**Background**

A builder of machine tools drives its axes with ball screws. The far end of each screw floats in a plain radial bearing. The driven end needs a fixed-side support unit: a flanged bearing unit that bolts to a bracket, centres the screw and takes thrust both ways.

**Goals**

- No axial play; axial stiffness of at least 150 N/µm.
- Peak thrust of 14 kN either way without yielding.
- Bearing life of 15,000 h at a mean thrust of 2 kN and 1,000 rpm; top speed 2,500 rpm.
- No regreasing. Chips and coolant mist must stay out.
- Fitted with a spanner and hexagon keys. The screw's end must be locked against loosening, without damage to its thread, and must come undone again.
- Worn bearings can be changed without measuring or matching parts.

**Constraints**

- Mounting face of type FK 30: pilot 75 g6 and 32 mm long, flange 93 mm square and 117 mm over its turned corners, four M10 socket head bolts at the corners on a 95 mm circle.
- The screw's end has a shoulder, a 30 mm h5 journal and an M30 x 1.5 thread. Their lengths are machined to suit the unit.
- A coupling sits in front. Nothing may stand out more than 46 mm from the mounting face.
- Indoor use in a machine's working area.
- 2,000 units a year, in batches.
- A middle-priced product: accuracy comes first, but special parts must earn their cost.

## Design

**What the screw asks of its fixed end**

1. Thrust reverses with every change of direction, so any play becomes lost motion. The bearings must be preloaded. I size the metal for 16 kN, the thrust permitted on the bearings I choose, so that the bearings set the limit and not the housing. Clamping forces add to that.

**Two bearings inside a 75 mm pilot**

2. The pair is two 7206 angular contact bearings, 30 x 62 x 16, with a 30 degree contact angle. They leave 6.5 mm of wall in the pilot. The next series has a 72 mm ring and would leave 1.5 mm. Special screw bearings with a steeper contact angle would be stiffer, but cost more than this stiffness target justifies.

3. They stand face to face. The ball circle is 46 mm, so each contact line meets the axis 23 x tan 30 = 13.3 mm from its row. The lines' feet are then 10.6 mm apart, against 42.6 mm back to back. The short base forgives a slightly tilted bracket. Closing the outer rings also sets the preload in the factory, so the nut does not have to. Back to back, there would be no preload until the nut is tight.

4. The pair is bought matched, with 600 N ground in and a width of 32 mm, 0 to 0.3 mm under.

**Clamping rings of uncertain width**

5. The cover must press the rings, never the flange. A cover that seats on the flange would need a shim measured for each pair. Instead the seam stays open. The bearing seat is 35 mm deep and the spigot 3.4 mm long, so the gap is 3.4 - 3.0 = 0.4 mm with a full pair and 0.1 mm with a narrow one. Seat depth and spigot are each held to ±0.02 mm, which leaves 0.06 to 0.44 mm. Any cover then clamps any pair.

6. Four M10 x 16 screws at 15 N m give about 15 / (0.2 x 0.010) = 7.5 kN each, or 30 kN. The thinnest ring faces, 55 to 60.8 mm across, see 30,000 / 527 = 57 MPa. Tightening closes the seam by an estimated 0.045 mm, still to be tested, so a higher torque could shut the narrowest one.

**Eight holes in a 93 mm square**

7. The mounting bolts' heads pass through 17.5 mm holes in the cover and bear on the 15 mm flange. The cover screws use the same counterbore, clearance hole and key. M8 would be strong enough and leave more wall; I prefer one set of tools.

8. The cover screws sit on a 77 mm circle, 20 degrees off the centre lines. On the centre lines their counterbores would break through the cover's sides. Here 1.6 mm remains at the side and 3.1 mm to the bolt holes. Moved out far enough to miss the pilot, they would break out too. So their tap drills cut into the pilot's root, 3.2 mm from the bearing seat; the threads, in the flange, leave 2.5 mm.

9. The pilot wall still has about 1,280 mm² there. Clamp and thrust together give 46,000 / 1,280 = 36 MPa. Even tripled at the drill holes' notches, that is 108 MPa, against a yield of about 275 MPa for untreated C45.

**Holding the screw within 46 mm**

10. The journal's stack is shoulder, collar, two inner rings, collar, nut. A nut wholly in front of the cover would end 30 + 20 = 50 mm out. I sink it 9 mm into a 50 mm recess, and it ends at 41 mm. Its 48 mm corners clear the recess by 1 mm all round.

11. The nut is square, 40 mm across flats, with 11 mm outside for the spanner. A slotted nut with a tab washer would need a hook spanner and a groove in the screw. At 150 N m it clamps with about 150 / (0.2 x 0.030) = 25 kN; I allow 30 kN.

12. An M6 x 6 set screw presses a phosphor bronze piece onto the screw's thread. It sits in a corner, where the wall is 9 mm; the two need 8.5 mm, and a flat has only 5 mm.

**Keeping grease in and chips out**

13. Two bought 38 x 50 x 7 nitrile seals sit 1 mm from the bearings, each pressed against a step. Their lips run on hardened collars, so the screw needs no ground seal track. At 2,500 rpm the lip speed is π x 0.038 x 2,500 / 60 = 5 m/s, against a limit of about 10 m/s. One fill of 9 ml of lithium grease is meant to last.

**Making 2,000 a year**

These quantities suit CNC batches from bar without special tooling.

- Housing, C45: turned from a sawn blank in two chuckings, milled and drilled, then ground on pilot, flange face and bearing seat. A relief at the pilot's root and an undercut at the bearing shoulder let the wheel run out. Nickel plated, fits masked.
- Cover, C45: outline and holes milled in flat bar. Spigot, joint face and seal seat turned in one chucking. Nickel plated.
- Collars, C45: turned from tube, hardened, ground on track, bore and faces, oiled.
- Lock nut, C45: turned and milled. Thread and clamping face cut in one chucking, so that it presses squarely. Nickel plated.
- Set piece: turned and parted from bronze rod.
- Bought: bearing pair, seals, cover screws, set screw.
- Gauge pilot, seats, seat depth and spigot length on every batch.

**Assembly**

1. Press one seal into the housing from the pilot's end, lip first, and one into the cover from the spigot's end, back first.
2. Grease the bearings and the space behind the seal lips. Push the bearings to the shoulder by their outer rings, thin outer faces together.
3. Fit the cover and tighten its screws crosswise in three rounds, with thread locker. Check that the seam is open all round.
4. Slide a collar into each seal.
5. On the machine, enter the journal and tighten the nut to 150 N m. Drop in the set piece and tighten the set screw to 4 N m, with thread locker.
6. Run the carriage to this end with the mounting bolts loose, then tighten them.

**Check against the brief**

- FK 30 face: met. Pilot 74.971 to 74.990 mm and 32 mm long; flange 93 and 117 mm; bolt circle 95 mm.
- Screw's end, 30 h5 and M30 x 1.5: met.
- Stand-out of 46 mm: met, 41 mm.
- No play: met at light thrust by the preload; at peak thrust to be tested, since the rings must stay clamped.
- Stiffness of 150 N/µm: to be tested; estimated at 195. Above about 2.8 x 600 N = 1.7 kN of thrust one row is unloaded, and the other alone gives about 195 / 2 x ∛2.8 = 137 N/µm, rising to 150 at about 2.2 kN: missed between the two. The pair needs more preload, with life and heating worked out again, or the buyer must say at what thrust the 150 applies.
- Thrust of 14 kN: not yet shown for the cover, whose bending across the open seam, with 4.6 mm under the screw heads, must be worked out before release. The bearings permit 16 kN. Among the faces clamped by the cover and the nut, the highest pressure is on a collar, 46,000 / 276 = 167 MPa, below even untreated C45's yield.
- Life of 15,000 h: to be tested. With an estimated axial rating of 28 kN and thrust plus preload of 2.6 kN, (28 / 2.6)³ = 1,250 million turns, or 20,800 h at 1,000 rpm.
- 2,500 rpm: met for the seals; heating to be tested.
- No regreasing: no nipple is fitted; grease life to be tested.
- Chips and mist: to be tested.
- Working area: housing, cover and nut are nickel plated; rust on the oiled collars and masked fits is to be tested.
- Hand tools, and a lock that spares the thread and releases: met. Its hold against loosening: to be tested.
- Bearing change without matching: met on sizes, with a pair ordered to the same description and new seals. The narrowest seam, 0.06 mm before tightening, is to be tested at full torque.
- 2,000 a year: met by the chosen processes.
- Price: not costed; machining times and bought parts must be priced first.

**Other weak spots**

- The open seam has no gasket, only a spigot with 0.03 mm of clearance a side. The seal lips face the grease, which holds it better than they exclude mist. Unless the mist test is passed, the seam needs a sealing ring and the seals a dust lip.
- A 16 kN push takes an estimated 12 kN off the outer rings, and the least clamp after settling and torque scatter is about 13 kN. This needs a test; if the rings part, the screws need more torque and the seam more width.
- The ±0.02 mm depths are closer than routine turning and cost gauging time.
- Until the screw is fitted, only the seal lips hold the collars; a transport plug must be added.

design.py (build123d, millimetres) builds the pieces and their assembly, and ends with product, the parts list, where each made piece names the folder of its shop programs. Its other words: bodies: what moves as one, the first standing still; joins: how the copies of a body hold; joints: a tree, each at 0 in the pose drawn; after: joints that move first; stops: copies that meet at the end of a range; order: each copy with the way it comes from, and how far; show: about six seconds of the product at work; stands: false if it is held, hung or bolted down; mounted: what a wall, door or bench holds; comes_out: pulls right out; hosted: borne by the machine named in part_of; part_of: the larger machine; yearly: how many are made in a year; spec: the ratings, loads, sizes and flows of such a product; fills: oil, gas, sand, potting or vacuum in a vessel, not drawn; tolerances: datums, sizes and fits that matter, by piece.

FILE: design.py
"""Fixed-side support unit for a ball screw, round flange type FK 30."""
from math import radians, tan

from build123d import *

# Every piece but the screws and the set piece is built about the ball screw's axis as z, with +z toward the pilot's end.
JOURNAL = 30  # the ball screw's end, h5, which belongs to the machine
EDGE = 0.5

# Flange and pilot: the FK 30 mounting face
SQUARE, CORNERS, FLANGE_T = 93, 117, 15
PILOT_D, PILOT_L = 74.98, 32  # 75 g6
RELIEF_W, RELIEF_DEPTH, RELIEF_RAMP, RELIEF_R = 5.5, 0.2, 0.8, 0.6
RELIEF_D, RELIEF_SINK = 78, 0.1
BOLT_CIRCLE, BOLT_ANGLE, BOLT_HOLE = 95, 45, 11  # ISO 273 clearance for M10
COUNTERBORE = 17.5  # for ISO 4762 M10 heads

# Matched pair of 7206 angular contact bearings, face to face
BEARING_D, BEARING_W = 62, 16  # ISO 15
BEARING_SEAT = BEARING_D + 0.01  # middle of H6
THRUST, PRELOAD = 16000, 600  # newtons: permitted each way, and ground into the pair
PAIR_UNDER = 0.3  # the most that a pair may be narrow, as ordered
BALL_D, RACE_PLAY = 9.5, 0.06  # the preloaded pair has no play; the drawn one has
BALL_CIRCLE = (JOURNAL + BEARING_D) / 2
INNER_LANDS, OUTER_LANDS = (42, 38), (55, 50)  # in front of and behind each raceway
CAGE_T, CAGE_W, RING_EDGE = 2, 13, 0.6
INSET = 12  # pilot's end to the bearing shoulder
UNDERCUT_W, UNDERCUT_D = 2, 62.6  # wheel run-out at the shoulder

# Cover
SPIGOT_D = BEARING_D - 0.05
# With spigot and seat depth within their limits, any cover clamps any pair before it meets the flange
COVER_GAP = PAIR_UNDER + 0.1  # the seam stands open by 0.1 to 0.4
SCREW_CIRCLE, SCREW_ANGLE = 77, 20
TAP_DRILL, TAP_DRILL_DEPTH, DRILL_POINT = 8.5, 19.5, 118
POINT_L = TAP_DRILL / 2 / tan(radians(DRILL_POINT / 2))
SCREW_D, SCREW_PITCH, SCREW_L, HEAD_D, SCREW_KEY = 10, 1.5, 16, 16, 8  # ISO 4762 M10x16
TAP_DEPTH, HEAD_SINK = 14.5, 10  # the screws end before the last two pitches, the lead of a form E tap
NUT_ROOM = 50

# Seals and the collars they run on
SEAL_D, COLLAR_D = 50, 38  # shaft seal 38 x 50
SEAL_SEAT = SEAL_D + 0.02  # middle of H8
COLLAR_BORE = JOURNAL + 0.05  # middle of E7, to slide on by hand
STEP_D, STEP_W = 46, 1  # the step that each seal is pressed against
SEAL_W, COLLAR_L = 7, 9
SEAL_WALL, LIP_AT = 1.5, 2
HEEL_GAP = 0.5
SEAL_OVERSIZE, LIP_GRIP = 0.1, 0.2  # a side
LEAD_IN, LEAD_IN_L = 0.8, 1.4

# Lock nut
NUT_FLATS, NUT_CORNERS, NUT_ANGLE = 40, 48, 45
NUT_PITCH = 1.5  # M30x1.5 on the screw's end
NUT_L, NOSE_L = 20, 1
SET_D, SET_PITCH, SET_AT = 6, 1, 6
SET_L, SET_KEY = 6, 3  # ISO 4026 M6x6
SLUG_D, SLUG_L = 4.8, 2.5

# Limits under and over the sizes as drawn
PILOT_LIMITS, BEARING_LIMITS, SEAL_LIMITS = [-0.009, 0.01], [-0.01, 0.009], [-0.02, 0.019]  # 75 g6, 62 H6, 50 H8
DEPTH_LIMIT = 0.02  # each way, from the joint faces to the spigot's end and to the bearing shoulder

# Places along the axis, from the mounting face
SHOULDER = PILOT_L - INSET
PAIR_MIDDLE = SHOULDER - BEARING_W
SPIGOT_END = PAIR_MIDDLE - BEARING_W
COVER_FACE = -2 * FLANGE_T
COVER_T = FLANGE_T - COVER_GAP
COVER_L = SPIGOT_END - COVER_FACE
PILOT_SEAT_L, COVER_SEAT_L = INSET - STEP_W, COLLAR_L - STEP_W
NUT_ROOM_L = COVER_L - COLLAR_L
NUT_FACE = SPIGOT_END - COLLAR_L - NUT_L
AXIS_HEIGHT = SQUARE / 2

BOLTS = PolarLocations(BOLT_CIRCLE / 2, 4, BOLT_ANGLE).locations
SCREWS = PolarLocations(SCREW_CIRCLE / 2, 4, SCREW_ANGLE).locations
UP = (Align.CENTER, Align.CENTER, Align.MIN)
DOWN = (Align.CENTER, Align.CENTER, Align.MAX)


def rims(part, diameter):
    """The round edges of one diameter, in order along the axis."""
    circles = part.edges().filter_by(GeomType.CIRCLE)
    return circles.filter_by(lambda edge: abs(2 * edge.radius - diameter) < 0.001).sort_by(Axis.Z)


def turned_square(flats, corners, rotation=0):
    """A square whose corners are turned off."""
    with BuildSketch() as outline:
        Rectangle(flats, flats, rotation=rotation)
        Circle(corners / 2, mode=Mode.INTERSECT)
    return outline.sketch


def seal_seat(mouth, depth):
    """The room for a seal below z = mouth, with the 20 degree lead-in of ISO 6194."""
    with BuildPart() as seat, Locations((0, 0, mouth)):
        Cylinder(SEAL_SEAT / 2, depth, align=DOWN)
        Cone(SEAL_SEAT / 2, SEAL_SEAT / 2 + EDGE, LEAD_IN_L, align=DOWN)
    return seat.part


def make_housing():
    pilot, neck = PILOT_D / 2, PILOT_D / 2 - RELIEF_DEPTH
    with BuildPart() as housing:
        with BuildSketch():
            add(turned_square(SQUARE, CORNERS))
        extrude(amount=-FLANGE_T)
        chamfer(housing.edges().filter_by(Plane.XY), EDGE)
        Cylinder(pilot, PILOT_L, align=UP)
        # Grinding relief in the pilot's root and the mounting face
        with BuildSketch(Plane.XZ) as relief:
            Polygon((neck, -RELIEF_SINK), (RELIEF_D / 2 - RELIEF_RAMP, -RELIEF_SINK), (RELIEF_D / 2, 0),
                    (pilot, RELIEF_W), (neck, RELIEF_W - RELIEF_RAMP), align=None)
            fillet(relief.vertices().sort_by_distance((neck, -RELIEF_SINK))[0], RELIEF_R)
        revolve(axis=Axis.Z, mode=Mode.SUBTRACT)
        # Seal seat and its step, bearing seat and its undercut
        Hole(STEP_D / 2)
        add(seal_seat(PILOT_L, PILOT_SEAT_L), mode=Mode.SUBTRACT)
        with Locations((0, 0, SHOULDER)):
            Cylinder(BEARING_SEAT / 2, SHOULDER + FLANGE_T, align=DOWN, mode=Mode.SUBTRACT)
            Cylinder(UNDERCUT_D / 2, UNDERCUT_W, align=DOWN, mode=Mode.SUBTRACT)
        chamfer([rims(housing, PILOT_D)[-1], rims(housing, BEARING_SEAT)[0]], EDGE)
        with Locations(BOLTS):
            Hole(BOLT_HOLE / 2)
        # Threads for the cover screws; the tap drill runs out in the pilot
        with Locations((0, 0, -FLANGE_T)), Locations(SCREWS):
            Cylinder(SCREW_D / 2, TAP_DEPTH, align=UP, mode=Mode.SUBTRACT)
            Cylinder(TAP_DRILL / 2, TAP_DRILL_DEPTH, align=UP, mode=Mode.SUBTRACT)
            with Locations((0, 0, TAP_DRILL_DEPTH)):
                Cone(TAP_DRILL / 2, 0, POINT_L, align=UP, mode=Mode.SUBTRACT)
    return housing.part


def make_cover():
    with BuildPart() as cover:
        with BuildSketch():
            add(turned_square(SQUARE, CORNERS))
        extrude(amount=COVER_T)
        chamfer(cover.edges().filter_by(Plane.XY), EDGE)
        Cylinder(SPIGOT_D / 2, COVER_L, align=UP)
        # The seal enters through the spigot; its step parts it from the room for the nut
        Hole(STEP_D / 2)
        add(seal_seat(COVER_L, COVER_SEAT_L), mode=Mode.SUBTRACT)
        Cylinder(NUT_ROOM / 2, NUT_ROOM_L, align=UP, mode=Mode.SUBTRACT)
        chamfer([rims(cover, SPIGOT_D)[-1], rims(cover, NUT_ROOM)[0]], EDGE)
        # The mounting bolts' heads pass through the cover and bear on the flange
        with Locations(BOLTS):
            Hole(COUNTERBORE / 2)
        with Locations(SCREWS), Locations(Rot(180, 0, 0)):
            CounterBoreHole(BOLT_HOLE / 2, COUNTERBORE / 2, HEAD_SINK)
    return cover.part


def make_collar():
    with BuildPart() as collar:
        with BuildSketch(Plane.XZ) as wall:
            bore, track = COLLAR_BORE / 2, COLLAR_D / 2
            Polygon((bore, 0), (track - LEAD_IN, 0), (track, LEAD_IN_L), (track, COLLAR_L - LEAD_IN_L),
                    (track - LEAD_IN, COLLAR_L), (bore, COLLAR_L), align=None)
            chamfer(wall.vertices().group_by(Axis.X)[0], EDGE)
        revolve(axis=Axis.Z)
    return collar.part


def make_lock_nut():
    with BuildPart() as nut:
        with BuildSketch():
            add(turned_square(NUT_FLATS, NUT_CORNERS, NUT_ANGLE))
        extrude(amount=NUT_L - NOSE_L)
        chamfer(nut.edges().group_by(Axis.Z)[0], EDGE)
        # The nose presses the collar and keeps the corners off the cover
        Cylinder(COLLAR_D / 2, NUT_L, align=UP)
        Hole(JOURNAL / 2)
        chamfer(rims(nut, JOURNAL), EDGE)
        with BuildSketch(Plane.XZ), Locations((0, SET_AT)):
            Circle(SET_D / 2)
        extrude(amount=-NUT_CORNERS / 2, mode=Mode.SUBTRACT)
    return nut.part


def make_set_piece():
    with BuildPart() as slug:
        Cylinder(SLUG_D / 2, SLUG_L, align=UP)
    return slug.part


def bearing_ring(seat, front, back, race):
    """One ring, from its seat to a land on each side of the raceway; the bearing's back is toward +z."""
    middle = BEARING_W / 2
    with BuildPart() as ring:
        with BuildSketch(Plane.XZ):
            Polygon((seat / 2, 0), (front / 2, 0), (front / 2, middle), (back / 2, middle),
                    (back / 2, BEARING_W), (seat / 2, BEARING_W), align=None)
            with Locations((BALL_CIRCLE / 2, middle)):
                Circle(race / 2, mode=Mode.SUBTRACT)
        revolve(axis=Axis.Z)
        chamfer(rims(ring, seat), RING_EDGE)
    return ring.part


def make_outer_ring():
    with BuildPart() as outer:
        add(bearing_ring(BEARING_D, *OUTER_LANDS, BALL_D - RACE_PLAY))
        # Balls and cage as the ring that they sweep
        with BuildSketch(Plane.XZ), Locations((BALL_CIRCLE / 2, BEARING_W / 2)):
            Circle(BALL_D / 2)
            Rectangle(CAGE_T, CAGE_W)
        revolve(axis=Axis.Z)
    return outer.part


def make_inner_ring():
    return bearing_ring(JOURNAL, *INNER_LANDS, BALL_D + RACE_PLAY)


def make_seal():
    # Open toward the grease at z = 0; steel case and rubber are one body
    rim, heel, lip = SEAL_D / 2 + SEAL_OVERSIZE, COLLAR_D / 2 + HEEL_GAP, COLLAR_D / 2 - LIP_GRIP
    web = SEAL_W - SEAL_WALL
    with BuildPart() as seal:
        with BuildSketch(Plane.XZ):
            Polygon((rim, 0), (rim, SEAL_W), (heel, SEAL_W), (heel, 2 * LIP_AT), (lip, LIP_AT), (heel, LIP_AT / 2),
                    (heel + SEAL_WALL, LIP_AT / 2), (heel + SEAL_WALL, web), (rim - SEAL_WALL, web),
                    (rim - SEAL_WALL, 0), align=None)
        revolve(axis=Axis.Z)
        chamfer(rims(seal, 2 * rim)[-1], 2 * EDGE)
        chamfer([rims(seal, 2 * rim)[0], rims(seal, 2 * heel)[-1]], EDGE)
    return seal.part


def make_cover_screw():
    with BuildPart() as screw:
        Cylinder(HEAD_D / 2, SCREW_D, align=UP)
        Cylinder(SCREW_D / 2, SCREW_L, align=DOWN)
        chamfer([rims(screw, HEAD_D)[-1], rims(screw, SCREW_D)[0]], SCREW_PITCH / 2)
        with BuildSketch(Plane.XY.offset(SCREW_D)):
            RegularPolygon(SCREW_KEY / 2, 6, major_radius=False)
        extrude(amount=-SCREW_D / 2, mode=Mode.SUBTRACT)
    return screw.part


def make_set_screw():
    with BuildPart() as screw:
        Cylinder(SET_D / 2, SET_L, align=DOWN)
        chamfer(rims(screw, SET_D), (SET_D - SLUG_D) / 2)
        with BuildSketch():
            RegularPolygon(SET_KEY / 2, 6, major_radius=False)
        extrude(amount=-SET_L / 2, mode=Mode.SUBTRACT)
    return screw.part


def on_axis(x, flipped=False):
    return Plane.YZ.location * Pos(0, AXIS_HEIGHT, x) * Rot(0, 180 * flipped, 0)


SLUG_AT = (NUT_FACE + SET_AT, 0, AXIS_HEIGHT + JOURNAL / 2)

if __name__ == "__main__":
    outer_ring, inner_ring = make_outer_ring(), make_inner_ring()
    seal, collar, screw = make_seal(), make_collar(), make_cover_screw()
    assembly = Compound(children=[
        on_axis(0) * make_housing(),  # Housing-1
        on_axis(COVER_FACE) * make_cover(),  # Cover-1
        *[on_axis(COVER_FACE + HEAD_SINK) * place * Rot(180, 0, 0) * screw for place in SCREWS],  # Cover screw
        on_axis(PAIR_MIDDLE) * outer_ring,  # Bearing outer ring-1
        on_axis(PAIR_MIDDLE) * inner_ring,  # Bearing inner ring-1
        on_axis(PAIR_MIDDLE, True) * outer_ring,  # Bearing outer ring-2
        on_axis(PAIR_MIDDLE, True) * inner_ring,  # Bearing inner ring-2
        on_axis(PILOT_L - PILOT_SEAT_L) * seal,  # Seal-1
        on_axis(SPIGOT_END - COVER_SEAT_L + SEAL_W, True) * seal,  # Seal-2
        on_axis(SHOULDER) * collar,  # Collar-1
        on_axis(SPIGOT_END, True) * collar,  # Collar-2
        on_axis(NUT_FACE) * make_lock_nut(),  # Lock nut-1
        Pos(SLUG_AT) * make_set_piece(),  # Set piece-1
        Pos(SLUG_AT) * Pos(0, 0, SLUG_L + SET_L) * make_set_screw(),  # Set screw-1
    ])

BEARING = {"bought": "angular contact ball bearing 7206 HT DF GM P5, 30 x 62 x 16, contact angle 30 degrees, "
                     f"high-thrust type for {THRUST} N, matched pair with medium preload {PRELOAD} N, pair's width 0/-{PAIR_UNDER}",
           "material": "bearing steel 100Cr6", "finish": "steel"}
CENTRE, FORWARD, BACK, TOP = [0, 0, AXIS_HEIGHT], [1, 0, 0], [-1, 0, 0], [0, 0, 1]

product = {
    "name": "Ball screw fixed-side support unit FK 30",
    "yearly": 2000,
    "part_of": "ball screw axis of a machine tool",
    "stands": False,
    "mounted": ["Housing-1"],
    "pieces": {
        "Housing": {"folder": "housing", "material": "steel C45", "finish": "nickel"},
        "Cover": {"folder": "cover", "material": "steel C45", "finish": "nickel"},
        "Collar": {"folder": "collar", "material": "steel C45", "finish": "steel"},
        "Lock nut": {"folder": "lock_nut", "material": "steel C45", "finish": "nickel",
                     "threads": [{"male": False, "d": JOURNAL, "pitch": NUT_PITCH, "from": [0, 0, 0], "to": [0, 0, NUT_L]},
                                 {"male": False, "d": SET_D, "pitch": SET_PITCH, "from": [0, NUT_CORNERS / 2, SET_AT], "to": [0, JOURNAL / 2, SET_AT]}]},
        "Set piece": {"folder": "set_piece", "material": "phosphor bronze", "finish": "bronze"},
        "Bearing outer ring": BEARING,
        "Bearing inner ring": BEARING,
        "Seal": {"bought": "radial shaft seal 38 x 50 x 7, NBR on a steel case", "material": "rubber NBR", "finish": "black rubber"},
        # Cover screws (crosswise in three rounds to 15 N m) and set screw (4 N m) take thread locker
        "Cover screw": {"bought": f"ISO4762 M{SCREW_D}x{SCREW_L}"},
        "Set screw": {"bought": f"ISO4026 M{SET_D}x{SET_L}"},
    },
    "tolerances": {
        "Housing": {"features": [{"at": [PILOT_D / 2, 0, PILOT_L / 2], "size": PILOT_LIMITS},
                                 {"at": [BEARING_SEAT / 2, 0, PAIR_MIDDLE], "size": BEARING_LIMITS},
                                 {"at": [SEAL_SEAT / 2, 0, PILOT_L - PILOT_SEAT_L / 2], "size": SEAL_LIMITS},
                                 {"at": [SCREW_CIRCLE / 2, 0, -FLANGE_T], "place": DEPTH_LIMIT}]},
        "Cover": {"features": [{"at": [SEAL_SEAT / 2, 0, COVER_L - COVER_SEAT_L / 2], "size": SEAL_LIMITS},
                               {"at": [SCREW_CIRCLE / 2, 0, COVER_T], "place": DEPTH_LIMIT}]},
    },
    "fills": [{"in": "Housing-1", "of": "lithium grease NLGI 2", "litres": 0.009}],  # in both ball rows and behind the lips
    # In use the nut (150 N m) clamps collars and inner rings on the ball screw, which is left out
    "bodies": {
        "housing": ["Housing-1"],
        "spindle": ["Bearing inner ring-1", "Bearing inner ring-2", "Collar-2"],
        "shoulder collar": ["Collar-1"],
        "nut": ["Lock nut-1", "Set piece-1"],
        "set screw": ["Set screw-1"],
    },
    "joins": [["Seal-1", "Housing-1", "press"], ["Seal-2", "Cover-1", "press"]],
    "joints": [
        {"name": "spin", "type": "hinge", "on": "housing", "moves": "spindle", "at": CENTRE, "axis": FORWARD},
        # The ball screw's shoulder backs this collar: it comes off only with the screw drawn out
        {"name": "slip off", "type": "slide", "on": "spindle", "moves": "shoulder collar", "at": [SHOULDER + COLLAR_L / 2, 0, AXIS_HEIGHT], "axis": FORWARD,
         "range": [0, INSET], "hosted": True, "comes_out": True},
        {"name": "undo", "type": "screw", "on": "spindle", "moves": "nut", "at": [NUT_FACE + NUT_L / 2, 0, AXIS_HEIGHT], "axis": BACK, "pitch": NUT_PITCH,
         "range": [0, 360 * NUT_L / NUT_PITCH], "after": {"unlock": 360}, "hosted": True, "comes_out": True},
        {"name": "unlock", "type": "screw", "on": "nut", "moves": "set screw", "at": SLUG_AT, "axis": TOP, "pitch": SET_PITCH,
         "range": [0, 360 * (NUT_CORNERS / 2 - JOURNAL / 2 - SLUG_L) / SET_PITCH], "comes_out": True},
    ],
    "stops": [
        {"joint": "slip off", "at": 0, "between": ["Collar-1", "Bearing inner ring-1"]},
        {"joint": "undo", "at": 0, "between": ["Lock nut-1", "Collar-2"]},
        {"joint": "unlock", "at": 0, "between": ["Set screw-1", "Set piece-1"]},
    ],
    "order": [
        {"put": ["Housing-1"]},
        {"put": ["Seal-1"], "from": FORWARD, "travel": 20},
        {"put": ["Bearing outer ring-1", "Bearing inner ring-1"], "from": BACK, "travel": 45},
        {"put": ["Bearing outer ring-2", "Bearing inner ring-2"], "from": BACK, "travel": 30},
        {"group": "cover", "steps": [{"put": ["Cover-1"]}, {"put": ["Seal-2"], "from": FORWARD, "travel": 20}]},
        {"put": ["@cover"], "from": BACK, "travel": 20},
        {"put": [f"Cover screw-{n + 1}" for n in range(len(SCREWS))], "from": BACK, "travel": 35},
        {"put": ["Collar-1"], "from": FORWARD, "travel": 20},
        {"put": ["Collar-2"], "from": BACK, "travel": 25},
        # The ball screw goes in here; nut and screws are turned home, not pushed
        {"put": ["Lock nut-1"], "from": BACK, "travel": 25},
        {"put": ["Set piece-1"], "from": TOP, "travel": 40},
        {"put": ["Set screw-1"], "from": TOP, "travel": 40},
    ],
    "show": [
        {"move": {"spin": 720}, "seconds": 3, "steady": True},
        {"move": {"unlock": 720}, "seconds": 0.6},
        {"move": {"undo": 1440}, "seconds": 1.2},
        {"move": {"undo": 0}, "seconds": 1.2},
        {"move": {"unlock": 0}, "seconds": 0.6},
    ],
    "spec": {
        "size": [PILOT_L - NUT_FACE, SQUARE, SQUARE],
        "grams": 2320,
        "mates": [["Housing-1", "FK 30"], ["Housing-1", "PCD 95"], ["Housing-1", "housing seat 7206"],
                  ["Bearing inner ring-1", "bearing 7206"], ["Lock nut-1", "M30x1.5"]],
        # The permitted thrust, as a push or a pull
        "loads": [{"on": "Collar-1", "newtons": THRUST, "way": BACK}, {"on": "Lock nut-1", "newtons": THRUST, "way": FORWARD}],
    },
}
